Hello,

We run assembly plants and maintain our own machines, repairs included. We need a robotic assembly cell: a six-axis arm on a table, delivered with its work stations, air valves and control cabinet. We would take 500 a year, at a middle price.

The first job is a hollow pin, 9.8 mm across and 24 mm long. It arrives upright with its end cap loose in its mouth, 4 mm proud. The cell must seat the cap flush (20 N is enough), inspect it, prove that the pin passes a 10 mm gauge and drop it in a bin. A pin that sticks must stop the cell. Allow 15 s a pin. Other jobs will follow, so the arm must reach 653 mm to its wrist centre and carry 5 kg in any attitude, tool included. Our tools fit ISO 9409-1-31.5-4-M5.

Without guarding, the cell may take 1.6 m by 1.25 m of floor. Our lift allows 650 kg. The work surface must match our feeders at 930 mm, on floors up to 15 mm low. We also want to store 300 N of gear underneath. The hall is dry and has shop air on 10 mm hose. Power is three-phase 230 V behind a 16 A fuse, with 1,850 W for the arm. Our feeders need 27 switched air lines of 4 mm that unplug together.

Repairs matter to us. An arm that runs past its travel may cost a small spare, not a casting. A fitter should be able to change one joint's drive, or one section of wiring, with hand tools. People must be able to stop the cell from the cabinet, at the table and while teaching.

You build robots and machines. At this volume tooling money is modest and skilled fitters are few, so the work should split between benches.

Regards,
Plant engineering

**Design reasoning**

**What the pin and the 5 kg ask for**

The pin job is light; the arm is sized by 5 kg at full reach. I set J2 75 mm ahead of J1, make the upper arm 270 mm long, and put the wrist centre 295 mm forward of and 90 mm above J3. Stretched out, that gives 75 + 270 + √(295² + 90²) = 653 mm.

A ring of dedicated stations on an indexing table would be faster, but the next job would scrap most of it. One arm serving fixed stations needs about thirty short moves a pin. At 0.3 s each that is 9 s, and the air strokes add about 2 s, so 15 s looks possible.

The farthest pick is the feed track, 663 mm from J1. The tool carries the pin 126 mm ahead of the wrist centre and 108 mm to the side, so the wrist stands only 512 mm out.

**One-sided arm, motors on the axes**

A forked upper arm would be stiffer, but its second side would have to lie outside the motor covers, which reach 110 mm, and would widen the arm. I put the upper arm on one side, with its inner face 73.5 mm from the middle plane; the elbow casting reaches 57 mm, so it folds past. The price is tilt on the J2 bearing: about 14 kg hanging 88 mm aside gives 12 N m.

The upper arm is 94.5 mm thick. A housed motor and belt inside it would save weight at the elbow, but even the 80 W motor with brake measures 80 mm plus a 22 mm shaft. So J1 to J3 get frameless motors on their own axes, behind hollow 100:1 strain wave reducers with crossed roller bearings. J1 and J2 use 400 W and J3 uses 200 W. J4 and J5 have 80 W motors with toothed belts, which let the motors lie beside their axes. J6 has a 50 W motor in the wrist, straight on its reducer.

The static torques, with the load's centre 40 mm beyond the flange and my estimates for the link masses, are:

- **J2:** the load gives 5 × 9.81 × 0.70 = 34 N m and the links about 44, so 78 N m in all. The motor gives 1.4 N m × 100 × about 0.7, rated 100.
- **J3:** about 33 N m against 48.
- **J4 and J5:** the load gives 5 × 9.81 × 0.12 = 6 N m against 17 and 16.
- **J6:** 3.7 N m, which allows 5 kg up to 75 mm off its axis.

Every axis but J1 has a brake, because gravity doesn't turn J1. The J2 brake holds 1.5 × 100 = 150 N m at the joint.

**Castings, covers and sheet at 500 a year**

The six links are hollow, with curved walls. Milling from solid can't reach those rooms, and a die for each link would cost too much at this volume. I use sand-cast A356 in T6, with 2° of draft and 2 mm of stock on machined faces. Walls are about 6 mm or a little more in base and turret, 5 mm in the upper arm and 4.5 mm in the elbow.

The covers are ABS, injection moulded in their colour so that they need no paint. Walls are about 2 to 2.5 mm, and most screw heads lie in simple wells. Steel plates and the cabinet's sheets are laser cut, which needs no tooling.

**When a joint runs on**

At J2 and J3 a hardened 16 mm pin meets a polyurethane block on a cast lug, 2° past each end of the range. J1 turns ±170°. The remaining 20° is only 27 mm of arc at the pin's 76.5 mm radius, and a 10 mm pin and 10 mm post use 20 of it. No useful block fits, so the J1 post is tempered steel that bends. Blocks and post are the spares after a crash.

J4 to J6 have no hard stops; only the controller limits them. J4 and J5 need mechanical stops before release; their loads and room have to be worked out. A fixed stop allows less than a full turn, so J4 loses some of its ±190°, and J5 may lose some travel too.

**Wires and air through turning joints**

One harness from base to wrist would mean stripping the whole arm to replace it. I make three, each tested on the bench, with plug pairs under the J2 and J4 covers. They run in ABS tubes through the hollow shafts of J1 to J4. A half turn round each axis should keep the twist under 450° a metre; flex life still has to be proved.

The tool's hoses and sensor leads stay outside, in a loop over J4 and a bow beside the fork. The cables to the elbow's sensor block and to the camera also pass J1 to J3 outside. How far all of these let the joints turn has to be worked out before release. Wrapping them round J6 would cost much of its ±360°, so a rotary feed-through with six air ways sits behind the tool plate.

**Getting one pin through**

A pusher takes the pin along a groove to its stop, and a plate on the tool starts the cap. The anvil is loaded in the open and shuttles 50 mm under the ram, so the gripper never works beneath the punch. The ram gives at least 29 N, and a regulator turns it down to the 20 N needed. A spot sensor sweeps the cap, and a rotary head turns the pin over. The tool's pusher then drives it through a 10 mm ring gauge into the bin. Pockets leave 0.1 mm a side round the pin, with lead-ins.

**Table and cabinet**

The top is 25 mm steel, which takes M10 threads 18 mm deep under the arm. Across the bolts' 226 mm diagonal, the J2 drive's 290 N m peak puts about 1.3 kN on one bolt. A crash on J2's stop, 12 kN at 87.5 mm, puts on about 4.6 kN, against some 15 kN of preload at 30 N m. The top weighs about 232 kg; at 40 mm it would add 140 kg and break the 650 kg limit. Its pads have 14 mm holes for M10 screws, to absorb weld distortion in the 75 mm tube frame.

The cabinet is 914 mm high and there are only 678 mm between lower rails and top, so it stands outside the frame, on two tube stubs at the right. Controller, valves, slides, sensors and switchgear are bought.

**Splitting the work, and undoing it**

The J1 to J3 drives are built as cartridges on one bench, harnesses on another, and tool, press station and cabinet panel on others. Cartridges go into turret and elbow. The turret drops onto the base and is screwed from below. Upper arm, elbow, forearm and wrist follow, then wiring and covers. A window in the forearm's fork lets a driver reach the J4 screws.

The J1 screws can only be reached from under the base, so changing that drive means taking the arm off the table. Whole, it weighs 35 kg, which one fitter can't safely lift down. So it comes down in four loads: the tool with about 2 kg, the upper arm and all beyond it with 15 kg, the J2 drive with 5 kg, and base and turret with 13 kg. The upper arm is propped before its screws come out.

**Check against the brief**

- **Reach 653 mm:** met.
- **Payload 5 kg:** met statically on every axis, with the load's centre 40 mm beyond the flange and within 75 mm of J6's axis. Full-speed motion is to be tested.
- **Flange:** met at the arm's own flange. On the feed-through, which has the same bolt circle, a tool needs long screws and holes for the air outlets.
- **Cap, inspection and gauge:** force met, at least 29 N against 20. A sensor in the gauge sees a pin that sticks, so that the controller can stop the cell; this and the inspection are to be tested. The gauge is bored in the aluminium nest, where it would wear; it needs a hardened steel bush, which isn't in the model yet.
- **15 s a pin:** to be tested.
- **Floor space:** met, 1.44 by 1.12 m over isolator knob and pendant cable.
- **Mass:** met on an estimate of 550 kg.
- **Height 930 mm, floor 15 mm low:** met; the feet extend 19 mm with full thread.
- **Storage 300 N:** met for gear spread over the 6 mm shelf, which sees about 7 N/mm² of its 235 even if only the front rail holds it; all of it at the free corner is to be tested.
- **Power:** met. The controller is rated 1.85 kVA, and with 274 W of 24 V load the cell draws about 6 A on its busiest phase.
- **27 air lines:** met, nine from each of three manifolds, through one coupling.
- **Shop air:** met; the filter unit takes the 10 mm hose.
- **Dry hall:** lip seals and closed covers suit it; sealing to be tested.
- **Overrun:** J1 to J3 to be crash tested. Missed on J3, where the sensor block strikes before the stop and, with J2 far back, even inside the controller's limit, and on J4 and J5, where an overrun could tear wiring; none crosses J6.
- **Repair with hand tools:** met by layout for the drives. J1 is the slow one, because the arm has to come down for it, in loads of 15 kg at most; so it does for J1's stop post. Access to the first harness's fixings inside the base, and all times, are to be tested.
- **Stops:** buttons on door, table and pendant; stopping time to be tested.
- **Price:** not costed; parts, moulds, patterns and fitters' hours at 500 a year have to be added up before release.

One more trade-off: the sensor block on the elbow makes me limit J3 to −70° to +150° in this cell, out of −119° to +166°. Before release, J3's stop lugs must move in, so that the rubber has stopped the arm before the sensor block strikes. Their angles have to be worked out for every angle of J2, because the turret's neck stands out behind its head: with J2 at −60°, the block meets the neck before J3 is back at −60°. The controller's limits must stay inside them, and other jobs lose that travel. The −70° doesn't yet: with J2 that far back, it lets the arm drive the block into the neck. The pin job keeps J3 above 0°, but teaching or another job can go there. The model doesn't have these changes yet: it still has J3's stop lugs in their old places and its limit at −70°, and it lacks the mechanical stops on J4 and J5.

design.py (build123d, millimetres) builds the pieces and their assembly, and ends with product, the parts list, where each made piece names the folder of its shop programs. Part 1 of 7:

FILE: design.py
"""Robotic assembly cell: a six-axis arm of 653 mm reach on a welded table, with its stations, valves and cabinet.

It stands as shipped, without the guard and the bowl feeders that are set up round it on site.
"""

from collections import defaultdict, namedtuple
from functools import cache
from math import acos, atan2, cos, degrees, hypot, pi, radians, sin, sqrt, tan

from build123d import *


X, Y, Z, O = Vector(1, 0, 0), Vector(0, 1, 0), Vector(0, 0, 1), Vector(0, 0, 0)
CUT, KEEP = Mode.SUBTRACT, Mode.INTERSECT


def ring(centre, axis, pcd, count, start=0):
    """A bolt circle. Angles run from +X, or from +Y about the X axis."""
    u, v = (Y, Z) if axis.X else (X, Z) if axis.Y else (X, Y)
    turns = [radians(start + 360 * k / count) for k in range(count)]
    return [Vector(centre) + (u * cos(t) + v * sin(t)) * pcd / 2 for t in turns]


def grid(xs, ys, zs):
    """Every point with one of these x, y and z."""
    xs, ys, zs = ([v] if isinstance(v, (int, float)) else v for v in (xs, ys, zs))
    return [Vector(x, y, z) for x in xs for y in ys for z in zs]


def both(size, middle=0):
    return middle - size, middle + size


def shifted(points, by):
    return [Vector(p) + by for p in points]


# ---------------------------------------------------------------- Standards
PITCH = {3: 0.5, 4: 0.7, 5: 0.8, 6: 1, 8: 1.25, 10: 1.5, 20: 2.5}  # ISO 261
CLEARANCE = {3: 3.4, 4: 4.5, 5: 5.5, 6: 6.6, 8: 9, 10: 11}  # ISO 273
CAP_HEAD = {3: (5.5, 2.5), 4: (7, 3), 5: (8.5, 4), 6: (10, 5), 8: (13, 6), 10: (16, 8)}  # ISO 4762: head, key
BUTTON_HEAD = {3: (5.7, 1.65, 2), 4: (7.6, 2.2, 2.5), 5: (9.5, 2.75, 3), 6: (10.5, 3.3, 4), 8: (14, 4.4, 5)}  # ISO 7380: head, height, key
WASHERS = {"Washer M3": (3.2, 7, 0.5), "Washer M8": (8.4, 16, 1.6), "Washer M10": (10.5, 20, 2), "Base washer": (10.5, 18, 1.6)}  # ISO 7089, 7092
TOOTHED_WASHER, NUT_M4 = (4.3, 8, 0.5), (4, 7, 3.2)  # DIN 6798 A, pressed flat; ISO 4032
COUNTERBORE = {3: 6, 4: 8, 5: 10, 6: 11, 8: 15, 10: 18}
DRAFT, STOCK = 2, 2  # sand castings: degrees, and stock on machined faces
PLAY = 0.04  # comes off the diameter of each pilot
LEAD_IN = 0.5
JOINT_GAP = 1.5  # between two links
COVER_WALL, COVER_GAP = 2.5, 0.5
MOULD_DRAFT, WELL_WALL, WELL_FLOOR, WELL = 1, 2, 3, {3: 6.5, 4: 8.5}  # mouldings: degrees, and the wells in which their screw heads lie

# ---------------------------------------------------------------- Axes
J2_OUT, J2_UP, UPPER_ARM, J4_UP, FOREARM, FLANGE = 75, 335, 270, 90, 295, 80
ArmAxis = namedtuple("ArmAxis", "pose low high speed rated peak brake")
AXES = {
    "J1": ArmAxis(161.5, -170, 170, 262, 95, 250, False),
    "J2": ArmAxis(65.5, -100, 135, 240, 100, 290, True),
    "J3": ArmAxis(95.5, -119, 166, 300, 48, 140, True),  # 90 is the forearm square to the upper arm
    "J4": ArmAxis(0, -190, 190, 300, 17, 50, True),
    "J5": ArmAxis(-71, -120, 120, 300, 16, 37, True),
    "J6": ArmAxis(0, -360, 360, 480, 3.7, 12, True),
}
SOFT_LIMITS = {**{name: (a.low, a.high) for name, a in AXES.items()}, "J3": (-70, 150)}

# ---------------------------------------------------------------- Drives
# Hollow hat-type strain wave units. z = 0 is the seat of the flange, the output looks to +z.
Reducer = namedtuple("Reducer", "od pilot bore shaft flange height case_pcd out_pcd screw count spline wall")
REDUCERS = {
    32: Reducer(142, 115, 29, 46, 30, 42, 132, 100, 5, 12, 81, 8),
    25: Reducer(110, 90, 29, 46, 22, 35, 102, 77, 4, 12, 63, 8),
    17: Reducer(80, 64, 19, 25, 19, 29, 74, 54, 3, 8, 43, 6),
}
SPIGOT, PILOT_DEPTH, CABLE_BORE = 6, 4, 34
STACK = {400: 22, 200: 12}  # frameless motors: watts, length of the iron
STATOR_OD, STATOR_ID, ROTOR_OD, ROTOR_ID, WINDING = 70, 45, 44, 28, 4
SHAFT_FACE, SHAFT_FLANGE, SHAFT_PCD, SHAFT_BORE, SHAFT_END = -9, 4, 38, 20, 25
ROTOR_FACE, HOUSING_OD, HOUSING_RIM, HOUSING_PCD, HOUSING_FLANGE = -20, 76, 89, 82.5, 5
BRAKE_OD, BRAKE_LENGTH, BRAKE_PCD, ENCODER_OD, ENCODER_LENGTH, ENCODER_PCD = 68, 16, 60, 50, 12, 42
LEAD_RADIUS, HOUSING_BACK, TUBE_BORE, J4_TUBE_BORE = 30, 10, 16, 13
MOTOR_PILOT, BRAKE_PILOT, BEARING_FLOAT, BRAKE_BORE = 3, 1.5, 0.4, 34  # reducer > housing > brake > encoder: each is piloted in the one before
BEARING_IN = BRAKE_PILOT + BEARING_FLOAT
HUB_SCREW_WAY, BRAKE_HUB, ENCODER_HUB, SHAFT_GRIP, TUBE_SKIN, TUBE_SOCKET, TUBE_FLANGE, GUIDE = 225, -11, -4.5, 8, 1, 6, 2, 3
BEARINGS = {"6805": (25, 37, 7, 28.8), "6803": (17, 26, 5, 19.9)}  # bore, outside, width, inner ring
SERVO_LENGTH = {80: 80, 50: 72}  # 40 mm flange servomotors with brake and encoder
SERVO_SIDE, SERVO_PILOT, SERVO_PCD, SERVO_SHAFT, SERVO_NOSE, SERVO_BRAKE, SERVO_ENCODER = 40, 30, 46, 8, 22, 20, 16
BELT_PITCH, BELT_WIDTH, BELT_BACK, PITCH_LINE = 3, 6, 1.2, 0.38  # HTD 3M
SMALL_TEETH, LARGE_TEETH, PULLEY_WIDTH, PULLEY_RIM = 28, 35, 7, 1
GROOVE_R, GROOVE_DEPTH, GROOVE_FLARE, GROOVE_TIP = 0.91, 1.28, 9, 0.3  # ISO 13050, H3M
J4_CENTRES, J5_CENTRES = 35.1, 105  # belts of 165 and 294 mm
FLAT, DRIVE_FLAT = 0.5, 1  # depth of a set screw's flat, and of the two flats that drive a brake's hub

# ---------------------------------------------------------------- Links
BASE_TOP, BASE_R, BASE_FOOT_R, FOOT_SIDE, FOOT_HEIGHT, CAST_WALL = 202, 89, 94, 200, 16, 6
BOX_END, BOX_HALF, BOX_TOP = -130, 66, 120
J1_SEAT = BASE_TOP + JOINT_GAP
DECK_TOP = J1_SEAT - REDUCERS[32].height
DECK_UNDER = DECK_TOP - REDUCERS[32].wall
LUG_SCREW = Vector(-BASE_R - 4, 0, BASE_TOP)
BASE_BOLTS = grid(both(80), both(80), FOOT_HEIGHT)
BASE_DOWELS = [Vector(60, 90, 0), Vector(60, -90, 0)]
PANEL_SCREWS = grid(BOX_END, both(57), (27, 101))
PANEL_THICKNESS = 2
ARM_SOCKET, EARTH_SCREW, AIR_INLET = (Vector(BOX_END - PANEL_THICKNESS, y, z) for y, z in ((6, 84), (-34, 96), (39, 95)))
BOARD_SIZE, BOARD_HOLES, BOARD_LIFT, CELL_ROWS = (84, 60), grid(both(37), both(25), 0), 60, (-19, -0.5)

HEAD_R, HEAD_END_R, HEAD_MOUTH, NECK_BLEND, J2_SEAT, TURRET_LID, TURRET_COVER, TURRET_FLANGE = 78, 64, 100, 24, 72, -72, -110, 11
J2_CENTRE = Vector(J2_OUT, 0, J2_UP)
# Neck of the turret: height, back, front, half width
NECK = [(190, -88, 88, 88), (210, -88, 88, 86), (230, -86, 91, 75), (250, -81, 99, 62), (270, -76, 108, 58), (290, -70, 114, 57),
        (310, -61, 118, 56), (330, -47, 120, 53), (350, -25, 118, 47), (370, 7, 112, 39), (390, 50, 100, 24)]
TURRET_COVER_SCREWS = ring(O, Z, 113, 4, 45)

SHOULDER_R, ELBOW_R, WAIST_R, BELLY_R = 88, 70, 220, 1000
ARM_INNER, ARM_PARTING, ARM_FACE, ARM_CROWN_R, ARM_BEVEL, ARM_WALL = J2_SEAT + JOINT_GAP, 102, 168, 3400, 26, 5
ARM_FLANK = [(ARM_INNER, 4), (88, 1.1), (ARM_PARTING, 0), (120, 1.8), (138, 6.5)]  # across the arm: y, inset
SKIRT_ROOM = {32: (79, 81), 25: (57, 63)}  # cored radius round a reducer, at its flange and at its output
J3_SEAT, J3_WALL, J4_WALL, RIM_FACING = 57, 9, 7, 190
# Axis covers: seat, centre and radius of the edge that crosses the arm, window, and screws, each with the way to a wall that its well joins
Cap = namedtuple("Cap", "seat centre radius window screws")
J2_CAP = Cap(141, (-98, 22), 172, 118, {(64, 24): X, (53, -47): Vector(2, 0, -1)})
J3_CAP = Cap(145, (268, -3), 70, 92, {(219, 23): None, (234, -42): None, (321, 10): X})
DRESS_BOLTS = [Vector(199, 161, 33), Vector(217, 160, -60)]

ELBOW_BACK, J4_SEAT, ELBOW_WIDTH, ELBOW_HEIGHT, ELBOW_CORNER, ELBOW_WALL, LOBE_R = -60, 108, 110, 107, 16, 4.5, 63
TAIL = [(0, 0, 0), (13, 1.5, 10), (25, 4.5, 20), (36, 10, 35), (44, 18, 55), (49, 29, 75)]  # rear cover: length, inset, slope
TAIL_SCREWS = [Vector(ELBOW_BACK, -42, J4_UP + 38), Vector(ELBOW_BACK, 42, J4_UP - 38)]
ELBOW_COVER = -88
ELBOW_COVER_SCREWS = ring(O, Z, 108, 3, 30)
ELBOW_PAD = J4_UP + 55
ELBOW_PAD_SCREWS = grid((-36, 84), both(31), ELBOW_PAD)
TAIL_POST = Vector(ELBOW_BACK + 10, -ELBOW_WIDTH / 2, 62)
ARM_VALVES, ARM_VALVES_HALF = Vector(24, -25, ELBOW_PAD), 47
AIR_OUTLETS, ARM_VALVE_SCREWS = (shifted(grid(xs, -7, 0), ARM_VALVES) for xs in (range(-30, 31, 12), both(42)))
J4_MOTOR = Vector(cos(radians(45)), sin(radians(45)), 0) * J4_CENTRES
BRACKET_FACE, BRACKET_PLATE, BRACKET_PCD, J4_PULLEY_FACE, BELT_TAKE_UP = -35, 5, 52, -13, 1
JACK_SCREW, JACK_LENGTH, BELT_WINDOW = Vector(J4_SEAT + BRACKET_FACE + BRACKET_PLATE / 2, -ELBOW_WIDTH / 2, J4_UP), 10, ((78, 95), (-20, 22))

FOREARM_ROOT, FOREARM_HALF, WRIST_R, CHEEK_FACE, FOREARM_SIDE = J4_SEAT + JOINT_GAP, 54, 49.5, 46, 56
FOREARM_CROWN, FORK_ROUND, LID_SHOULDER = 5.5, 8, 22  # fall of crest and belly to each cheek; the fork's edges; width of the side covers' round
BLISTER_TOP, BLISTER_R, BLISTER_FALL = Vector(152, 64, 0), 56, 7
FORK_ROOT, FORK_HALF, CHEEK_SEAT, CHEEK_BORE, CHANNEL = 221, 29.5, 35.5, 66, 48
J5_MOTOR = Vector(FOREARM - J5_CENTRES, -30, 0)
J5_FLANGE, J5_OUTPUT, J5_PILOT, J5_PULLEY_FACE = 7, 10.5, 62, 43
CAP_FLANGE, JOURNAL_BORE, LINER_WALL, LINER_WAIST = 5, 12, 1, -3
CABLE_COVER_SCREWS = [*grid(236, CHEEK_FACE, both(39)), Vector(FOREARM + 36, CHEEK_SEAT + CAP_FLANGE, 0)]
BELT_COVER_SCREWS = grid((150, 236), -CHEEK_FACE, both(39))
FOREARM_POST, FOREARM_CLIP, CREST_TIE, CREST_TURN = Vector(152, J5_MOTOR.Y, 14), Vector(228, CHEEK_SEAT, -2), Vector(158, -26, 49), -30
FORK_WINDOW, FORK_TONGUE, FORK_COVER_SCREW = 28.5, 10, Vector(FORK_ROOT - 2, 0, -34)
*SPARE_PORTS, SPARE_SOCKET = [Vector(x, y, 47.5) for x, y in ((182, -7), (199, -7), (202, 14), (184, 22))]
WRIST_HALF, WRIST_BACK, WRIST_FRONT, J6_MOTOR_FACE, J6_OD, J6_PCD, J6_PILOT = 27, -22, 45, 37, 55, 48, 36
BARREL_R, BARREL_CROWN, BARREL_ROUND, NOSE_R, NOSE_FLARE, MOTOR_POCKET = 44.5, 2.5, 12, 28.5, 20, 21
TORQUE_PIN, TORQUE_PIN_D, TORQUE_PIN_IN, TORQUE_PIN_LENGTH = Vector(WRIST_FRONT, 0, -33), 6, 12, 55
J6_CASE, J6_HEIGHT, FLANGE_COLLAR = 11, 23, 4
# The wrist bearing has C3 clearance. Its inner ring is pressed onto the cap on the bench, and its outer ring floats in this H7 seat
WRIST_SEAT, WRIST_SEAT_DEPTH = BEARINGS["6803"][1], 8
J5_OUT_ANGLES = (70, 90, 110, 250, 270, 290)
WRIST_COVER_SCREWS, WRIST_COVER_HALF = grid(WRIST_BACK, 0, both(30)), 24.5
TOOL_PCD, TOOL_SPIGOT, TOOL_RECESS = 31.5, 40, 20  # ISO 9409-1-31.5-4-M5
LEAD_GROOVE, J6_HUB = (-9, 24.5), 6.5  # end and floor of the groove that lets the J6 motor's leads slide in

# Overtravel stops: just past each end of the range, a hardened pin in one link meets the stop of the other. At full speed and load the links
# bring 58 J to J1, 37 J to J2 and 15 J to J3, and the rotors up to 25, 20 and 14 J more. At J2 and J3 a polyurethane block on a cast lug
# takes this, with 12 and 7 kN at most. J1 has no room for blocks: its pin meets a tough steel post, which springs under the drive's peak
# torque, and in a crash bends by up to 35 degrees at 7 kN. Post and blocks are renewed after a crash
# The face of the stop's link, where the pin stands on it with the axis at 0, the pin's sizes, and the block's width, thickness and height
Stop = namedtuple("Stop", "face radius angle sense pin pin_in pin_out buffer")
ARM_STOPS = {
    "J1": Stop(Plane(Z * BASE_TOP, X, Z), 76.5, 0, 1, 10, 35, 15, None),
    "J2": Stop(Plane(J2_CENTRE + Y * J2_SEAT, X, Y), 87.5, -36, 1, 16, 25, 15, (17, 22, 13)),
    "J3": Stop(Plane((UPPER_ARM, J3_SEAT + JOINT_GAP, 0), X, -Y), 76, 3, -1, 16, 25, 15, (18, 17, 13)),
}
OVERRUN = 2  # degrees from the end of a range to its block
STOP_POST, STOP_POST_D, STOP_POST_IN, STOP_POST_OUT = Vector(-ARM_STOPS["J1"].radius, 0, DECK_TOP + PILOT_DEPTH), 10, 35, 35
J1_PIN = Vector(ARM_STOPS["J1"].radius, 0, J1_SEAT)
J2_PIN = ring(Y * ARM_INNER, Y, 2 * ARM_STOPS["J2"].radius, 1, -90 - ARM_STOPS["J2"].angle)[0]
J3_PIN = ring(Y * J3_SEAT, Y, 2 * ARM_STOPS["J3"].radius, 1, ARM_STOPS["J3"].angle)[0]
# Mastering: with J1 to J4 at 0, a 4 mm key goes into a notch in both links at once. With J5 at 0, a 4 mm pin goes through the
# journal cap into the wrist. J6 is set by its flange's dowel hole against the wrist's flat side
KEY, NOTCH_DEPTH, NOTCH_FLOOR, MASTER_PIN = 4, 3, {"J1": 85, "J2": 80.5, "J3": 58, "J4": 49.5}, 20
J2_NOTCH = 194  # in the turret's upper lug

# ---------------------------------------------------------------- Table
TABLE_HALF, TABLE_DEPTH, TABLE_TOP, TOP_THICKNESS, OVERHANG = 559, 1067, 930, 25, 12
TUBE, TUBE_WALL, TUBE_CORNER = 75, 5, 8
UNDER_TOP, LOW_RAIL, LEG_END, FOOT_PLATE, FOOT_PLATE_THICKNESS, FOOT_DISC = TABLE_TOP - TOP_THICKNESS, 152, 121, 88, 25, 100
LEG_X, LEG_YS = TABLE_HALF - OVERHANG - TUBE / 2, (OVERHANG + TUBE / 2, TABLE_DEPTH - OVERHANG - TUBE / 2)
LONG_RAIL, SIDE_RAIL = 2 * LEG_X - TUBE, LEG_YS[1] - LEG_YS[0] - TUBE
SHELF_Z, SHELF_XS, SHELF_YS, SHELF_THICKNESS = LOW_RAIL + TUBE, (-232, 465), (24, 340), 6
CROSS_RAIL_X = SHELF_XS[0] + TUBE / 2
SHELF_SCREWS = [*grid((27, 282, 440), 70, SHELF_Z), *grid(CROSS_RAIL_X, (130, 300), SHELF_Z)]
SUPPORT_END, SUPPORT_YS = 752, (304, 920)
PAD, PAD_THICKNESS = 50, 15
TOP_PADS = grid(both(LEG_X - TUBE / 2 - PAD / 2), (220, 850), UNDER_TOP)
TABLE_HOLES, TABLE_HOLE = [Vector(x, y, TABLE_TOP) for x, y in ((-451, 139), (436, 122), (430, 640))], 60
PAD_EARTH = Vector(0, 18, -PAD_THICKNESS)
# Screwed mounts for the looms under the table
LEG_TIES = {"bunch": Vector(12, TUBE / 2, 480), "riser": Vector(12, TUBE / 2, 640)}  # behind the front right leg
RAIL_TIE = Vector(TABLE_HOLES[1].X - 10, TUBE / 2, -22)  # behind the front top rail, under the cable hole
UNDER_TIES = {name: Vector(x, y, UNDER_TOP) for name, x, y in
              (("side", 400, 470), ("line1", 340, 480), ("line2", 340, 645), ("main1", -10, 780), ("main2", -130, 400), ("spur", 400, 790))}
HOSE_COUPLING, HOSE_COUPLING_SCREWS, HOSE_MOUTH = Vector(340, 830, UNDER_TOP), grid(both(37), 0, 0), Vector(0, 60, 32)
FRAME_EARTH, TOP_EARTH = TOP_PADS[2] + PAD_EARTH, TOP_PADS[2] + Y * 150
ROBOT = Vector(261, 746, TABLE_TOP)
ROBOT_PLACE = Pos(ROBOT) * Rot(0, 0, 90)

# ---------------------------------------------------------------- Air
SHEET = 4
VALVE_PANEL_Y, VALVE_PANEL_XS, VALVE_PANEL_LOW = 212, (-185, 400), 520
VALVE_PANEL_SCREWS = grid((-150, 110, 370), VALVE_PANEL_Y + 28, UNDER_TOP)
MANIFOLDS, VALVES, VALVE_PITCH = grid((-68, 106, 280), VALVE_PANEL_Y, 617), 10, 12.5
MANIFOLD_SCREWS = grid(both(28), both(80), 0)
HEADER, HEADER_PORTS, HEADER_SCREWS = Vector(-160, VALVE_PANEL_Y, 625), (-45, -15, 15, 45), grid(0, both(62), 0)
FRONT_TIES = {**{f"before{k}": Vector(min(at.X + 130, VALVE_PANEL_XS[1] - 8), at.Y, at.Z + 110) for k, at in enumerate(MANIFOLDS, 1)}, "header": HEADER + (30, 0, 118)}
BACK_TIES = {f"behind{k}": MANIFOLDS[k - 1] + (105, SHEET, 20) for k in (2, 3)}
AIR_PANEL_XS, AIR_PANEL_Y, AIR_PANEL_TOP = (0, 420), LEG_YS[1] - 24, 352
AIR_PANEL_SCREWS = grid((30, 390), LEG_YS[1], SHELF_Z)
AIR_UNIT, AIR_UNIT_SCREWS, AIR_TIE = Vector(330, AIR_PANEL_Y, 320), grid(both(52), 0, 0), Vector(140, AIR_PANEL_Y, 310)

# ---------------------------------------------------------------- Stations, each about its own place on the table
# Track, press, turnover, nest and fingers all take one workpiece: a hollow pin that stands upright. It comes with its end cap lying loose
# in its mouth, CAP_FED proud; pushed down to CAP_STARTED the cap sticks, and 20 N snap it in flush
WORK_D, WORK_LENGTH, POCKET, POCKET_DEPTH, WORK_GRIP, CAP_FED, CAP_STARTED = 9.8, 24, 10, 10, 7, 4, 3
ISLAND, ISLAND_SCREWS = Vector(394, 288, TABLE_TOP), grid(-25, both(74), 0)
TABLE_BLOCK, BLOCK_SCREWS, BLOCK_PORTS, BLOCK_HEIGHT = Vector(228, 398, TABLE_TOP), [Vector(-55, 16, 0), Vector(56, 0, 0)], grid((-22, 0, 22, 44), both(12), 0), 18
STAND, STAND_TURN, STAND_SIDE, STAND_HEIGHT, STAND_PLATE, STAND_SCREWS = Vector(61, 338, TABLE_TOP), 55, 100, 150, 10, grid(both(25), 0, 0)
POSTS = [Vector(-237, 343, TABLE_TOP), Vector(48, 776, TABLE_TOP)]
POST_SIZE, POST_FOOT, POST_SCREWS, POST_FOOT_SCREWS = (45, 70, 90), 10, grid(0, both(22), 0), grid(-37, both(22), 0)
STAND_FACE_SCREWS = grid(both(32), -STAND_SIDE / 2, both(60, STAND_HEIGHT / 2))
NEST_HEIGHT, NEST_SHIM, STOP_LID_SCREWS = 22, 8, grid(both(30), both(30), 42)
# The nest is a ring gauge. A ball plunger holds the pin in it until it is pushed through, and drops down the post into a bin
NEST_HALF, NEST_SET, NEST_RELIEF, EYE_LENGTH, DROP = 25, 15, 10, 28, {"shim": 11, "post": 12, "foot": 13, "top": 14}
NEST_PLUNGER, NEST_EYE = Vector(-NEST_HALF, 0, NEST_HEIGHT - 4), Vector(-NEST_HALF, 0, 10)
BIN, BIN_SIZE, BIN_RIM, BIN_HANG, BIN_SCREWS = POSTS[0] + (0, 52, -TOP_THICKNESS), (100, 150, 80), 6, 12, grid(both(30), both(70), 0)
CLAMP_SCREWS, CLAMP_AXIS, CLAMP_SIZE = grid(both(11), 0, 0), 18, (30, 8, 28)
PEN_STROKE, PEN_NOSE, NOSE_NUT, PUSHER_TIP, PUSHER_NOSE = 15, 12, 4, -110, 22  # pen cylinder of bore 16: nose M10 x 1, rod M5
FEEDER, FEEDER_PLATE, FEEDER_SCREWS = Vector(-465, 490, TABLE_TOP), 12, grid(28, both(60), 0)
TRACK, TRACK_SCREWS, TRACK_YS = Vector(-366, 532, TABLE_TOP + FEEDER_PLATE), grid(0, (21, 37), 0), (-26, 12, 45)  # its origin is the place where the arm picks
TRACK_TONGUE, TRACK_FLOOR, TRACK_HEIGHT, TRACK_INLET = 16, 42, 54, 0.5 - PEN_STROKE
RISER_SIZE, RISER_RAIL, RISER_SCREWS, RISER_VALVE = (36, 16, 44), -96, grid(0, (-80, -35), 0), Vector(0, -8, 33)
RISER = Vector(TRACK.X, TRACK.Y - WORK_D / 2 + PUSHER_TIP + CLAMP_SIZE[1] / 2, TABLE_TOP)  # in line with the groove
VALVE_STUD, FLOW_PORTS = 5, grid(8, 0, (9, 22))
PRESS, PRESS_SCREWS = Vector(122, 528, TABLE_TOP), [Vector(-200, 33, 0), Vector(70, 28, 0)]
COLUMN_SIZE, COLUMN_SLIDE, COLUMN_ROTARY, SENSOR_POST = (50, 50, 134), Plane((-25, 0, 96), -Y, -X).location, Vector(25, 0, 84), (20, 20, 100)
SLIDE_FACE, SLIDE_END, SLIDE_STROKE, ROTARY_FACE, ROTARY_SHAFT = -26, -45, 10, 44, 6
HEAD_D, HEAD_HUB, HEAD_HOLE, HEAD_LENGTH, PADDLE, PLUNGER = 22, 11, 24, 32, 8, 9
SLIDE_SCREWS, SLIDE_RODS, ROTARY_SCREWS = grid(0, (-4, 32), 0), grid(both(7), SLIDE_FACE, 9), grid(both(18), 0, 0)
# The anvil is loaded in the open, and shuttles under the ram
RAM_X, SHUTTLE_STROKE, SHUTTLE_HEAD, SHUTTLE_SIZE, ANVIL_SIZE = -42, 50, 8, (100, 42, 17), (30, 25, 26)
ANVIL, ANVIL_SCREWS = X * (RAM_X - SHUTTLE_STROKE), grid(-ANVIL_SIZE[0] / 2, both(6), 9)
PUNCH_AT, PUNCH_D, PUNCH_LENGTH, PUNCH_GRIP = Vector(0, SLIDE_END, COLUMN_SLIDE.position.X - RAM_X), 12, 6, 2.5
SHUTTLE_FACE = -ANVIL_SIZE[0] / 2 - SHUTTLE_HEAD - 0.5
SHUTTLE_RODS, SHUTTLE_SCREWS = grid(SHUTTLE_FACE, both(13), 9), grid((SHUTTLE_FACE - 15, SHUTTLE_FACE - 70), 0, 0)
# Before the column: a gauge slide that sweeps a spot sensor over the cap, the ram's regulator, and a bar with the shuttle's flow valves
FRONT_PLATE, FRONT_XS, FRONT_ZS, FRONT_WINDOW = 8, (-36, 26), (50, 158), ((-13, 11), (106, 130))
COLUMN_FRONT = -COLUMN_SIZE[1] / 2
FRONT_SCREWS, REGULATOR, REGULATOR_SCREWS = grid(both(19), COLUMN_FRONT, 118), Vector(4, COLUMN_FRONT - FRONT_PLATE, 78), grid(both(15), -15, 0)
GAUGE_SLIDE, GAUGE_SENSOR, SENSOR_TILT = Plane((-12, REGULATOR.Y, 146), -Z, -Y).location, Vector(6, -36, 34), 20
VALVE_BAR, BAR_XS, BAR_SECTION, BAR_SCREWS = PRESS + Y * -62, (-82, 62), (20, 50), grid((-8, 26), 0, 0)
BAR_VALVES, BAR_POST, BAR_GRIP = grid((-70, -32), 0, BAR_SECTION[1]), Vector(51, 0, BAR_SECTION[1]), 20
# Behind it: a pin on which new fingers are taught, and the camera's target
TEACH_POST, TEACH_XS, TEACH_WIDTH, TEACH_STEPS = Vector(128, 598, TABLE_TOP), (-44, 10, 42), 20, (82, 52)
TEACH_PIN, TARGET, TARGET_SIZE, TARGET_SCREWS = Vector(34, 0, TEACH_STEPS[1]), Vector(-35, -TEACH_WIDTH / 2, 79), (20, 34, 3), grid(0, (-12, -3), 0)
POST_PLACES = {"nest post": Pos(POSTS[0]), "stop post": Pos(POSTS[1]), "teach post": Pos(TEACH_POST) * Rot(0, 0, -90)}
TOWER, TOWER_LEAN, TOWER_SCREWS = Vector(-420, 700, TABLE_TOP), 70, grid(0, both(26), 0)
DUCT_POST, DUCT_SCREWS, DUCT_SIDE, DUCT_HEIGHT = Vector(290, 935, TABLE_TOP), grid(both(28), 0, 0), 40, 248
DUCT_EYE, DUCT_EYE_SIZE = Vector(0, -DUCT_SIDE / 2, 208), (32, 20)
SPARE_SCREW = Vector(-111, 164, TABLE_TOP)
TABLE_TIES = {name: (Vector(x, y, TABLE_TOP), angle) for name, x, y, angle in (
    ("left", -5, 192, -10), ("middle", 168, 211, 0), ("rear", 420, 1020, 0), ("far", -150, 385, 105), ("fan", 193, 338, 0), ("hoses", 255, 258, 0),
    ("press", 142, 405, 105), ("gutter", -20, 440, 0), ("inlet", 345, 575, 0))}
CABLE_POST, CABLE_POST_TURN = Vector(368, 434, TABLE_TOP), 15  # holds the arm cable's bend away from the stations
COIL_TIES, ROOF_TIES = grid(340, (150, 126, 102), SHELF_Z + SHELF_THICKNESS), [(612, 630, 35), (580, 835, 245)]  # x, y, angle
JAW_STROKE, PLUG_HEIGHT, TIE_BRIDGE = 3, 30, Vector(0, 10, 6)

# ---------------------------------------------------------------- Tool: x leaves the flange, z is up
# Air and signals pass J6 in a rotary feed-through behind the tool plate, so the loom crosses J4 and J5 only
FEED_THROUGH, FEED_THROUGH_D, TOOL_PLATE, TOOL_SCREW_SEAT = 34, 80, 10, 38.5
TOOL_FACE = FEED_THROUGH + TOOL_PLATE
FEED_INLETS, FEED_LEADS, FEED_TIE, FEED_TIE_TURN = grid((12, 22), -46, (-11, -2, 7)), grid((12, 22), -46, 15), Vector(9, -84, -16), 245
# The rotor's outlets pass through the tool plate: place, diameter, and how far each stands out
OUTLET_BOSSES = [(at, *size) for at, size in zip(ring(X * TOOL_FACE, X, 56, 14)[4:12], [(7, 5)] * 7 + [(11, 14)])]
JAW_LEAD, *FEED_OUTLETS, TOOL_LEAD = [at + X * proud for at, _, proud in OUTLET_BOSSES]
PLATE_YS, PLATE_ZS, PLATE_CORNER = (-40, 120), (-57, 60), 25
HOLDER_PLATE, HOLDER_BOLTS = 10, grid(FEED_THROUGH + TOOL_PLATE / 2, (75, 88), PLATE_ZS[0])
GRIPPER, GRIPPER_SCREWS, GRIPPER_PORTS, JAW_Y = Vector(TOOL_FACE + 2, 108, PLATE_ZS[0] - HOLDER_PLATE), grid(both(6), 0, 3), grid(12.5, (-6, -17), -3), -38
TOOL_PUSHER, TOOL_SLIDE, CAMERA = Vector(TOOL_FACE, 86, -38), Vector(TOOL_FACE, 44.5, 0), Vector(TOOL_FACE, 16, 43)
CAMERA_BODY, CAMERA_LAMP, CAMERA_FRONT = 26, 41, 74
SIDE_BRACKET, BRACKET_SCREWS = 6, grid(FEED_THROUGH + TOOL_PLATE / 2, PLATE_YS[0], (-45, 22))
EXHAUST_VALVE, TOOL_VALVE, HEIGHT_SENSOR = (Vector(x, PLATE_YS[0], z) for x, z in ((90, 13), (80, -46), (67, -84)))
TOOL_TIES = {"tool top": (Vector(TOOL_FACE - 5, 62, PLATE_ZS[1]), Z), "tool side": (Vector(TOOL_FACE - 5, PLATE_YS[1], -10), Y)}
# Without air the stripper plate hangs down. Drawn in, its edge is 17 mm above the fingertips
STRIPPER_STROKE, BLADE_XS, BLADE_EDGE, BLADE_ZS = 40, (12.5, 18.5), -158, (1, 37)
CAMERA_SCREWS, BLADE_SCREWS = grid(both(9), 0, 0), grid(BLADE_XS[0], -34 - STRIPPER_STROKE, (9, 25))
FINGER_FACE, FINGER_CRANK, FINGER_TIP, VEE_ANGLE, VEE_DEPTH, VEE_LEAD = 6, -16, -30, 120, 2, 1
BLOCK_PLATE, BLOCK_GRIP, LOOM_POST = 6, 15, 40
ELBOW_BLOCK = Vector(14, 0, ELBOW_PAD + BLOCK_PLATE)
PLATE_TIE = ELBOW_BLOCK + Vector(76, -10, 0)

# ---------------------------------------------------------------- Cabinet
CABINET_XS, CABINET_YS, CABINET_ZS = (LEG_X + TUBE / 2 + PAD_THICKNESS, 810), (266, 1040), (LOW_RAIL, LOW_RAIL + 914)
SKIN, LIP, DOOR_FACE, DOOR_GAP = 2, 25, 830, 2
CABINET_PADS = grid(CABINET_XS[0], (350, 930), (LOW_RAIL + TUBE / 2 + 3, UNDER_TOP - TUBE / 2))
FLOOR_SCREWS = grid(715, SUPPORT_YS, LOW_RAIL)
GLAND_PITCH, GLAND_HOLE, BUTTON_HOLE = 37, 20.5, 22.5
SIDE_GLANDS = [Vector(x, CABINET_YS[0], 405 - k * GLAND_PITCH) for x, count in ((712, 2), (750, 6)) for k in range(count)]
MAINS_GLAND, ARM_GLAND, BIG_GLAND_HOLE = Vector(623, 1000, CABINET_ZS[1]), Vector(CABINET_XS[0], 294, 290), 32.5
VALVE_GLAND = Vector(CABINET_XS[0], ARM_GLAND.Y, 370)
SHELL_EARTHS = dict(zip(("shell", "top stud", "frame stud"), grid(CABINET_XS[0], ARM_GLAND.Y, (680, 720, 760))))
GUARD_GLAND, PENDANT_GLAND, CAMERA_GLAND = [Vector(x, CABINET_YS[1], z) for x, z in ((715, 400), (680, 435), (700, 815))]
PENDANT, PENDANT_SIZE, HOLDER_SCREWS = Plane((650, CABINET_YS[1], 530), -X, Y).location, (150, 190, 40), grid(both(50), 35, 0)
VENTS, FAN_SIDE, FAN_DEPTH, FAN_HOLE, FAN_SCREWS = grid(690, CABINET_YS[1], (300, 900)), 120, 38, 116, grid(both(52.5), both(52.5), 0)
HINGES = grid(CABINET_XS[1] + 1, CABINET_YS[0] - 5, both(390, sum(CABINET_ZS) / 2))
LATCHES = grid(DOOR_FACE, 1000, both(326, sum(CABINET_ZS) / 2))
LATCH_REACH = CABINET_XS[1] - SKIN - DOOR_FACE
KNUCKLE, CAM_RAMP, SEAL_INSET, SEAL_WIDTH, SEAL_WALL = 21, 3, 9, 10, 1.2
ISOLATOR, BUTTONS = Vector(DOOR_FACE, 925, 898), grid(DOOR_FACE, (570, 635, 700, 765), 828)
SPACER, BACK_PANEL, CLINCH_HOLE = 12, 4, 8.7
PANEL_X = CABINET_XS[0] + SKIN + SPACER + BACK_PANEL
PANEL_ZS = (CABINET_ZS[0] + LIP + 8, CABINET_ZS[1] - LIP - 8)
PANEL_STUDS = grid(PANEL_X, (390, 900), (PANEL_ZS[0] + 14, PANEL_ZS[1] - 14))
MAIN_SWITCH, SWITCH_SIZE, SWITCH_SCREWS, SWITCH_SHAFT = Vector(PANEL_X, ISOLATOR.Y, ISOLATOR.Z), (50, 56, 60), grid(both(31), 0, 0), 6
KNOB_STEM, KNOB_NECK, KNOB_SQUARE, COUPLING_D, COUPLING_LENGTH, FORK_DEPTH = 12, 14, 8, 24, 28, 15
RAILS, RAIL_LENGTH, RAIL_SCREWS = grid(PANEL_X, 650, (970, 740)), 520, grid(both(250), 0, 0)
DUCT, PANEL_EARTH, DOOR_EARTH = Vector(PANEL_X, 650, 845), Vector(PANEL_X, 950, 760), Vector(DOOR_FACE - SKIN, 445, 670)
CONTROLLER, CONTROLLER_SIZE, CONTROLLER_SCREWS = Vector(PANEL_X, 730, 415), (425, 400, 150), grid(both(224), both(170), 0)


# ================================================================ Features
# Each of these works on the BuildPart that is open. "out" points out of the face on which the feature starts.


def facing(at, out):
    """The plane at this point that looks along out. Its x is +X, or +Y where it looks along X."""
    return Plane(Vector(at), Y if abs(out.X) > 0.9 else X - out * out.X, out)


def side(y):
    """A plane for outlines in x and z."""
    return Plane.XZ.offset(-y)


def places(at, out):
    return [facing(p, out).location for p in (at if isinstance(at, list) else [at])]


def spots(at, out, points):
    """Where the holes of a unit fall that is mounted at these points."""
    return [(place * Pos(p)).position for place in places(at, out) for p in points]


def outline(points, radius=0):
    """A polygon, its corners rounded."""
    area = sum(a[0] * b[1] - a[1] * b[0] for a, b in zip(points, [*points[1:], points[0]]))
    with BuildSketch() as sketch:
        Polygon(*(points if area > 0 else points[::-1]), align=None)
        if radius:
            fillet(sketch.vertices(), radius)
    return sketch.sketch


def oblong(u0, u1, v0, v1, radius=0):
    return outline([(u0, v0), (u1, v0), (u1, v1), (u0, v1)], radius)


def slot(a, b, width):
    with BuildSketch() as sketch:
        SlotCenterPoint(((a[0] + b[0]) / 2, (a[1] + b[1]) / 2), b, width)
    return sketch.sketch


def prism(sketch, axis, start, end, mode=Mode.ADD, taper=0):
    """A sketch in the other two coordinates, drawn along an axis from start to end."""
    plane = Plane.YZ.offset(start) if axis.X else side(start) if axis.Y else Plane.XY.offset(start)
    way, face = axis * (1 if end > start else -1), (plane * sketch).face()
    extrude(face if face.normal_at().dot(way) > 0 else -face, abs(end - start), taper=taper, mode=mode)


def block(xs, ys, zs, mode=Mode.ADD, radius=0, axis=Z):
    """A block between these coordinates, its edges along the axis rounded."""
    u, v, w = (ys, zs, xs) if axis.X else (xs, zs, ys) if axis.Y else (xs, ys, zs)
    prism(oblong(*u, *v, radius), axis, *w, mode)


def turned(profile, at=O, out=Z, mode=Mode.ADD):
    """A profile of (radius, height) revolved about out, at one point or at several."""
    with BuildPart() as shape:
        revolve(Plane.XZ * outline(profile), Axis.Z)
    with Locations(*places(at, out)):
        add(shape.part, mode=mode)


def boss(at, out, d, start, end, mode=Mode.ADD):
    turned([(0, start), (d / 2, start), (d / 2, end), (0, end)], at, out, mode)


def sleeve(bore, d, start, end, at=O, out=Z, mode=Mode.ADD):
    turned([(bore / 2, start), (d / 2, start), (d / 2, end), (bore / 2, end)], at, out, mode)


def cone(at, out, d, start, end, mode=Mode.ADD):
    """A cast boss, pocket or core print: d across at its start, narrower at its end."""
    turned([(0, start), (d / 2, start), (d / 2 - abs(end - start) * tan(radians(DRAFT + 1)), end), (0, end)], at, out, mode)


def hexagon(at, out, flats, start, end, mode=Mode.ADD):
    with BuildSketch() as sketch:
        RegularPolygon(flats / 2, 6, major_radius=False)
    extrude([(place * Pos(0, 0, start) * sketch.sketch).face() for place in places(at, out)], end - start, mode=mode)


def drilled(at, out, d, depth):
    boss(at, out, d, -depth, 0, CUT)


def bored(at, out, d, depth):
    """A bore that fits, with its lead-in."""
    turned([(0, 0), (d / 2 + LEAD_IN, 0), (d / 2, -LEAD_IN), (d / 2, -depth), (0, -depth)], at, out, CUT)


def blind(at, out, d, depth, pilot, run_out):
    """A hole of size d, over a pilot hole that runs on and ends in the drill's point."""
    end = depth + run_out
    turned([(0, 0), (d / 2, 0), (d / 2, -depth), (pilot / 2, -depth), (pilot / 2, -end), (0, -end - pilot / 2 * tan(radians(20)))], at, out, CUT)


def reamed(at, out, d, depth, run_out=1):
    blind(at, out, d, depth, d - (0.5 if d > 13 else 0.1), run_out)


TAPPED = []  # the threads of the piece in hand


def thread(at, out, m, depth, male=False, pitch=None):
    for p in at if isinstance(at, list) else [at]:
        TAPPED.append({"male": male, "d": m, "pitch": pitch or PITCH[m], "from": Vector(p), "to": Vector(p) - out * depth})


def tapped(at, out, m, depth, through=False):
    thread(at, out, m, depth)
    if through:
        drilled(at, out, m, depth)
    else:
        blind(at, out, m, depth, round(m - PITCH[m] + 0.01, 1), 2 * PITCH[m])


def counterbored(at, out, m, depth, above):
    """A clearance hole under a screw head at this point, and room for the head above it."""
    a, b = COUNTERBORE[m] / 2, CLEARANCE[m] / 2
    turned([(0, above), (a, above), (a, 0), (b, 0), (b, -depth), (0, -depth)], at, out, CUT)


def drafted(sketch, half, mode=Mode.ADD):
    """An outline in x and z, drawn to both sides of the parting plane y = 0."""
    with BuildPart() as shape:
        for y in both(half):
            prism(sketch, Y, 0, y, taper=DRAFT)
    add(shape.part, mode=mode)


def wells(screws, out, m, height, inside=False):
    """Drafted wells for the heads of a moulded cover's screws; one that is given a way runs out along it.
    Inside, they are taken from the cover's room, and leave their walls, rounded into the skin."""
    width, start = (WELL[m] + 2 * WELL_WALL, -1) if inside else (WELL[m], WELL_FLOOR)
    for at, way in screws:
        plane = Plane(at + out * start, way, out) if way else facing(at + out * start, out)
        with BuildSketch(plane, mode=Mode.PRIVATE) as mouth:
            add(slot((0, 0), (20, 0), width)) if way else Circle(width / 2)
        extrude(mouth.sketch, height, out, taper=-MOULD_DRAFT, mode=CUT)
        if inside:
            fillet([e for e in edges(Select.NEW) if (e.center() - at).dot(out) > 0.01], WELL_WALL / 2)


def seam(part, kind):
    """The edges along which a face of this kind meets a curved face of another."""
    own, others = ({e for f in part.faces() if f.geom_type != GeomType.PLANE and (f.geom_type == kind) == same for e in f.edges()} for same in (True, False))
    return [e for e in part.edges() if e in own and e in others]


def buffer_seats(name):
    """The two seats on a stop's lugs: x runs outward, and the lug lies on the side of y that the hand gives."""
    stop, axis = ARM_STOPS[name], AXES[name]
    ends = ((axis.low - OVERRUN, -stop.sense), (axis.high + OVERRUN, stop.sense))
    return [(stop.face.location * Rot(0, 0, stop.angle + stop.sense * end) * Pos(stop.radius, hand * (stop.pin / 2 + stop.buffer[1]), 0), hand) for end, hand in ends]


def lug_depth(name):
    return ARM_STOPS[name].buffer[2] + 1


def cast_lugs(name, length, height):
    """Behind its seat each lug falls away with the hub that carries it."""
    spread, half = (height + STOCK) * tan(radians(DRAFT)), ARM_STOPS[name].buffer[0] / 2
    root, tip, front, back, fall = -half - 13 - spread, half + 2 + spread, -1 - spread, length + spread, 0.55 * length
    for place, hand in buffer_seats(name):
        with BuildPart() as lug:
            corners = [(root, front), (tip, front), (tip, 4), (tip - fall, back), (root - fall, back)]
            prism(outline([(x, hand * y) for x, y in corners], 1.5 + spread), Z, -height, STOCK, taper=DRAFT)
        with Locations(place):
            add(lug.part)


def mill_lugs(name):
    half = ARM_STOPS[name].buffer[0] / 2
    for place, hand in buffer_seats(name):
        with BuildPart() as cut:
            block((-half - 3.3, half + 7), sorted((0, -8 * hand)), (-lug_depth(name), 2 * STOCK), radius=3.2)
        with Locations(place):
            add(cut.part, mode=CUT)


def pin_track(name):
    """Clears the pin's way from one seat round to the other."""
    stop = ARM_STOPS[name]
    with BuildPart() as track:
        sleeve(2 * stop.radius - stop.pin - 2, 2 * stop.radius + stop.pin + 10, -lug_depth(name), STOCK, stop.face.origin, stop.face.z_dir)
        for place, hand in buffer_seats(name):
            with Locations(place * Pos(0, hand * (stop.radius / 2 - 4))):
                Box(1.2 * stop.radius, stop.radius, 4 * lug_depth(name), mode=CUT)
            corner = (place * Pos(-stop.pin, -4 * hand, -lug_depth(name) / 2)).position
            fillet(track.edges().filter_by(Axis(O, stop.face.z_dir)).sort_by_distance(corner)[0], 3.2)
    add(track.part, mode=CUT)


def pin_seat(name, at, out):
    reamed(at, out, ARM_STOPS[name].pin, ARM_STOPS[name].pin_in)


def notch_floor(name, centre, way):
    return centre + way * NOTCH_FLOOR[name]


def notches(link):
    for floor, out, way in NOTCHES[link]:
        with BuildPart() as cut:
            block((0, 18), both(KEY / 2), (-NOTCH_DEPTH, 0), radius=1.1)
        with Locations(Plane(floor, way, out)):
            add(cut.part, mode=CUT)


def case_screws(size, seat, out):
    unit = REDUCERS[size]
    return ring(seat, out, unit.case_pcd, unit.count)


def output_screws(size, seat, out):
    """Where the heads lie that hold a link on a reducer's output."""
    unit = REDUCERS[size]
    return ring(seat + out * (unit.height + unit.wall), out, unit.out_pcd, unit.count, 180 / unit.count)


def on_deck(size, seat, out, across):
    """A point on the inside of the wall that lies on a reducer's output."""
    return seat + out * (REDUCERS[size].height + REDUCERS[size].wall) + Vector(across)


def case_seat(size, seat, out, wall):
    """Bore and bolt circle for a reducer's flange."""
    bored(seat, out, REDUCERS[size].pilot, wall + 1)
    tapped(case_screws(size, seat, out), out, REDUCERS[size].screw, wall, through=True)


def cable_way(size):
    return min(CABLE_BORE, REDUCERS[size].bore + 5)


def tube_screws(size, seat, out):
    """They hold the cable tube's flange beyond a reducer's output."""
    return ring(on_deck(size, seat, out, O), out, cable_way(size) + 10, 2, 90)


def skirt_core(size, seat, out, print_length):
    """Cores the room of a reducer in the link on its output, with stock all round."""
    unit = REDUCERS[size]
    skirt, pilot, way, floor = unit.od / 2 + 1 - STOCK, unit.pilot / 2 - STOCK, cable_way(size) / 2 - 3, unit.height - STOCK
    turned([(0, -print_length), (skirt - 1.5, -print_length), (skirt, -1), (skirt - 1, floor - PILOT_DEPTH), (pilot, floor - PILOT_DEPTH), (pilot - 1, floor),
            (way, floor), (way, unit.height + unit.wall + 4), (0, unit.height + unit.wall + 4)], seat, out)


def output_seat(size, seat, out, skirt=True, spot_face=True):
    """Skirt, pilot, bolt circle and cable way of the link on a reducer's output."""
    unit = REDUCERS[size]
    if skirt:
        bored(seat + out * JOINT_GAP, -out, unit.od + 2, unit.height - PILOT_DEPTH - JOINT_GAP)
    bored(seat + out * (unit.height - PILOT_DEPTH), -out, unit.pilot, PILOT_DEPTH)
    if spot_face:
        boss(seat + out * (unit.height + unit.wall), out, unit.out_pcd + COUNTERBORE[unit.screw] + 2, 0, STOCK + 1, CUT)
    boss(seat + out * unit.height, out, cable_way(size), 0, unit.wall, CUT)
    tapped(tube_screws(size, seat, out), out, 3, unit.wall, through=True)
    drilled(output_screws(size, seat, out), out, CLEARANCE[unit.screw], unit.wall)


# ================================================================ Links and covers
# A cast link is its blank (the skin, with stock on the seats) less its cores
# The foundry heat treats the links to T6, which is counted as part of the casting step

J1_AT, J2_AT, J3_AT, J4_AT = Z * J1_SEAT, J2_CENTRE + Y * J2_SEAT, Y * J3_SEAT, Vector(J4_SEAT, 0, J4_UP)
ARM_HUBS = [(32, Y * J2_SEAT, J2_CAP), (25, Vector(UPPER_ARM, J3_SEAT, 0), J3_CAP)]
BASE_POST = on_deck(32, J1_AT, -Z, (40, 0, 0))
ARM_POSTS = [*(on_deck(32, ARM_HUBS[0][1], Y, (34 * sign, 0, 10 * sign)) for sign in (-1, 1)), on_deck(25, ARM_HUBS[1][1], Y, (-16, 0, -22))]
# Each casting's earth screw, on a bare machined face: where it sits, the face's side, and the way its wires leave
BONDS = {
    "Base": (on_deck(32, J1_AT, -Z, (20, -32, 0)), -Z, -X),
    "Turret": (J2_CENTRE + Vector(-55.5, TURRET_LID, 0), -Y, X),
    "Upper arm": (on_deck(32, ARM_HUBS[0][1], Y, (14, 0, -35)), Y, -X),
    "Elbow": (Vector(0, -J3_SEAT, 53), -Y, -Z),
    "Forearm": (Vector(FOREARM_POST.X, J5_MOTOR.Y, -26), Y, Z),
}
TURRET_NOTCH, ARM_NOTCH = (ring(O, Y, 2, 1, turn - J2_NOTCH)[0] for turn in (0, -90))

# Mastering notches by link: floor, the face that it is cut in, and the way to the rim
NOTCHES = {
    "Base": [(notch_floor("J1", Z * BASE_TOP, X), Z, X)],
    "Turret": [(notch_floor("J1", J1_AT, X), -Z, X), (notch_floor("J2", J2_AT, TURRET_NOTCH), Y, TURRET_NOTCH)],
    "Upper arm": [(notch_floor("J2", Y * ARM_INNER, ARM_NOTCH), -Y, ARM_NOTCH), (notch_floor("J3", ARM_STOPS["J3"].face.origin, -Z), -Y, -Z)],
    "Elbow": [(notch_floor("J3", J3_AT, -Z), Y, -Z), (notch_floor("J4", J4_AT, -Z), X, -Z)],
    "Forearm": [(notch_floor("J4", X * FOREARM_ROOT, -Z), -X, -Z)],
}


@cache
def base_blank():
    with BuildPart() as p:
        turned([(0, -9), (BASE_FOOT_R, -9), (BASE_FOOT_R, 60), (BASE_R, BASE_TOP - 20), (BASE_R, BASE_TOP + 9), (0, BASE_TOP + 9)])
        drafted(oblong(*both(FOOT_SIDE / 2 + 2), -12, FOOT_HEIGHT + 5), FOOT_SIDE / 2)
        fillet([e for e in p.edges() if min(abs(e.center().X), abs(e.center().Y)) > 95], 12)
        with BuildPart() as box:
            drafted(outline([(BOX_END - 5, -12), (-40, -12), (-40, BOX_TOP + 26), (BOX_END - 5, BOX_TOP)]), BOX_HALF)
            fillet([e for e in box.edges() if e.center().Z > BOX_TOP and abs(e.center().Y) > BOX_HALF - 1], 6)
        turned([(0, -32), (12, -30), (16, -27), (16, 9), (0, 9)], Vector(-BASE_R + 7, 0, BASE_TOP))  # lug for a gauge
        drafted(oblong(-200, 200, -STOCK - 3.5, BASE_TOP + STOCK + 3.5), 110, KEEP)
    return p.part


@cache
def base_cores():
    inner = BASE_R - CAST_WALL
    with BuildPart() as p:
        turned([(0, -30), (inner + 2, -30), (inner + 3, -6), (inner + 3, 60), (inner, DECK_UNDER - 6), (inner - 5, DECK_UNDER + 1), (60, DECK_UNDER + 1),
                (55, DECK_UNDER - STOCK), (14, DECK_UNDER - STOCK), (14, DECK_TOP + STOCK), (54, DECK_TOP + STOCK), (55, DECK_TOP + 6), (63, DECK_TOP + 6), (67, DECK_TOP + 1),
                (inner - 4, DECK_TOP + 1), (inner, DECK_TOP + 5), (inner + 0.5, BASE_TOP - 14), (inner + 0.5, BASE_TOP + 6),
                (inner - 1, BASE_TOP + 30), (0, BASE_TOP + 30)])
        block((-BASE_R - 5, STOP_POST.X + 10), both(13), (STOP_POST.Z - STOP_POST_IN - 7, STOP_POST.Z), CUT, 5)  # boss for the stop post, on wall and deck
        prism(outline([(BOX_END + 12, 7), (-40, 7), (-40, BOX_TOP + 16), (BOX_END + 12, BOX_TOP - 5)], 3), Y, *both(BOX_HALF - CAST_WALL))
        drafted(oblong(BOX_END - 30, -100, 18, BOX_TOP - 12), 50)
        drafted(oblong(-200, 200, -28, BASE_TOP + 28), 110, KEEP)
    return [p.part]


def make_base():
    with BuildPart() as p:
        add(base_blank())
        add(base_cores(), mode=CUT)
        block((BOX_END, 110), both(110), (0, BASE_TOP), KEEP)
        boss(Z * (DECK_TOP + PILOT_DEPTH), Z, 136, 0, 3, CUT)
        output_seat(32, J1_AT, -Z, skirt=False)
        boss(BASE_BOLTS, Z, 20, 0, 6, CUT)
        drilled(BASE_BOLTS, Z, CLEARANCE[10], FOOT_HEIGHT)
        reamed(BASE_DOWELS, -Z, 6, 10)
        tapped(PANEL_SCREWS, -X, 4, 8)
        tapped(BASE_POST, -Z, 3, REDUCERS[32].wall, through=True)
        tapped(LUG_SCREW, Z, 4, 9)
        reamed(STOP_POST, Z, STOP_POST_D, STOP_POST_IN)
        tapped(*BONDS["Base"][:2], 4, 8, through=True)
        notches("Base")
    return p.part


def neck(wall=0):
    """The turret's neck, lofted through ovals."""
    rows = NECK[1:-1] if wall else NECK
    ovals = []
    for z, back, front, half in rows:
        a, b = (front - back) / 2 - wall * (1.6 if z > 300 else 1.2), half - wall * (1.1 if z > 250 else 1.25)
        points = [((front + back) / 2 + a * cos(k * pi / 12), b * sin(k * pi / 12), z) for k in range(12, 36)]
        ovals.append(Face(Wire([Edge.make_spline(points, periodic=True, parameters=list(range(25)))])))
    with BuildPart() as p:
        loft(ovals)
    return p.part


def turret_head(half, wall=0):
    """A barrel about J2, which narrows toward the motor's cover."""
    rows = [(HEAD_R - (HEAD_R - HEAD_END_R if y < 0 else 2.5) * abs(y / J2_SEAT) ** 1.5 - wall, y) for y in (half * k / 3 for k in range(-3, 4))]
    with BuildPart() as p:
        with BuildSketch(Plane(J2_CENTRE, Z, -X)):
            with BuildLine():
                Spline(*rows)
                Polyline(rows[-1], (0, half), (0, -half), rows[0])
            make_face()
        revolve(axis=Axis(J2_CENTRE, Y))
    return p.part


@cache
def turret_blank():
    with BuildPart() as p:
        add(neck())
        add(turret_head(J2_SEAT + NECK_BLEND))
        fillet(seam(p.part, GeomType.BSPLINE), NECK_BLEND)
        for out in (Y, -Y):
            boss(J2_CENTRE, out, 2 * HEAD_R + 20, J2_SEAT + STOCK, 2 * J2_SEAT, CUT)
        cast_lugs("J2", 30, J2_SEAT)
        drafted(oblong(-200, 200, J1_SEAT - STOCK - 3.2, 450), 110, KEEP)
    return p.part


@cache
def turret_cores():
    flange = J2_SEAT - TURRET_FLANGE
    with BuildPart() as p:
        add(neck(CAST_WALL))
        half = [(100, J1_SEAT + TURRET_FLANGE), (100, 235), (flange - 1, 260), (flange - 1, 420)]
        prism(outline(half + [(-y, z) for y, z in half[::-1]]), X, -120, 200, KEEP)
        boss(J1_PIN, Z, 30, 0, ARM_STOPS["J1"].pin_in + 7, CUT)
        boss(J2_AT, Y, 2 * (ARM_STOPS["J2"].radius + 22), -lug_depth("J2") - CAST_WALL, 10, CUT)  # the wall behind the pin's track
        add(turret_head(flange, CAST_WALL))
        cone(J2_CENTRE, Y, 112, 50, J2_SEAT + 25)
        cone(J2_CENTRE, -Y, HEAD_MOUTH, 50, J2_SEAT + 25)
        boss(J1_AT, Z, 110, -35, 15)
        drafted(oblong(-200, 200, J1_SEAT - 30, 450), 110, KEEP)
    return [p.part]


def make_turret():
    with BuildPart() as p:
        add(turret_blank())
        add(turret_cores(), mode=CUT)
        boss(J1_AT, -Z, 200, 0, 10, CUT)
        for out, margin in ((Y, 30), (-Y, 5)):
            boss(J2_CENTRE, out, 2 * (HEAD_R + margin), J2_SEAT, J2_SEAT + 5, CUT)
        pin_track("J2")
        case_seat(32, J1_AT, -Z, TURRET_FLANGE)
        pin_seat("J1", J1_PIN, -Z)
        blind(J1_AT + X * REDUCERS[32].case_pcd / 2, -Z, 5, TURRET_FLANGE, 4.2, 2 * PITCH[5])  # this hole of the bolt circle ends in the pin's boss
        mill_lugs("J2")
        tapped(*BONDS["Turret"][:2], 4, TURRET_FLANGE, through=True)
        notches("Turret")
        case_seat(32, J2_AT, Y, TURRET_FLANGE)
        tapped(spots(J2_CENTRE + Y * TURRET_LID, -Y, TURRET_COVER_SCREWS), -Y, 4, 7.5)
    return p.part


def motor_cover(radius, height, crown, screws):
    """A round cover that stands on z = 0, its screws sunk in scallops."""
    scallops = [(at, at) for at in screws]
    with BuildPart() as p:
        for wall, mode in ((0, Mode.ADD), (COVER_WALL, CUT)):
            with BuildPart(mode=mode) as dome:
                cone(O, Z, 2 * (radius - wall), 0, height - wall)
                fillet(dome.edges().sort_by(Axis.Z)[-1], crown - wall)
                wells(scallops, Z, 4, height, inside=mode == CUT)
        drilled(screws, -Z, CLEARANCE[4], WELL_FLOOR)
        drilled(Z * height, Z, CLEARANCE[3], COVER_WALL)
    return p.part


def make_j2_motor_cover():
    """Gives the arm its width of 278 mm. Its shape is"""
    return motor_cover(HEAD_END_R - 1, TURRET_LID - TURRET_COVER, 36, TURRET_COVER_SCREWS)


def make_j3_motor_cover():
    return motor_cover(LOBE_R - 1.5, -J3_SEAT - ELBOW_COVER, 20, ELBOW_COVER_SCREWS)


def arm_outline(inset):
    """Two hubs, joined by a hollow arc along the back and a full one along the belly."""
    a, b, ra, rb = Vector(0, 0), Vector(UPPER_ARM, 0), SHOULDER_R - inset, ELBOW_R - inset

    def centre(to_a, to_b):
        x = (to_a**2 - to_b**2 + UPPER_ARM**2) / (2 * UPPER_ARM)
        return Vector(x, sqrt(to_a**2 - x**2))

    waist, belly = centre(WAIST_R + SHOULDER_R, WAIST_R + ELBOW_R), centre(BELLY_R - SHOULDER_R, BELLY_R - ELBOW_R)
    ends = [a + (a - belly).normalized() * ra, b + (b - belly).normalized() * rb, b + (waist - b).normalized() * rb, a + (waist - a).normalized() * ra]
    middles = [belly - Y * (BELLY_R - inset), b + X * rb, waist - Y * (WAIST_R + inset), a - X * ra]
    with BuildSketch() as sketch:
        with BuildLine():
            for k, middle in enumerate(middles):
                ThreePointArc(ends[k], middle, ends[(k + 1) % 4])
        make_face()
    return sketch.sketch


@cache
def arm_skin(wall=0):
    """The upper arm with its covers on: full flanks, a bevel, and a face that falls away toward the elbow."""
    rows = [(side(max(y, ARM_INNER + wall)) * arm_outline(inset + wall)).face() for y, inset in ARM_FLANK]
    with BuildPart() as p:
        prism(arm_outline(ARM_FLANK[-1][1] + wall), Y, ARM_FLANK[-1][0], ARM_FACE + 2, taper=ARM_BEVEL)
        boss(Vector(10, ARM_FACE - ARM_CROWN_R, 0), Z, 2 * (ARM_CROWN_R - wall), -120, 120, KEEP)
        fillet(p.faces().filter_by(GeomType.CYLINDER).sort_by(SortBy.AREA)[-1].edges(), 9 - wall)
        loft(rows[2:])
        loft(rows[:3])
    return p.part


def cap_zone(cap, grow, start, mode):
    boss(Vector(cap.centre[0], 0, cap.centre[1]), Y, 2 * (cap.radius + grow), start, ARM_FACE + 5, mode)


def cap_screws(cap, lift=0):
    return [Vector(x, cap.seat + lift, z) for x, z in cap.screws]
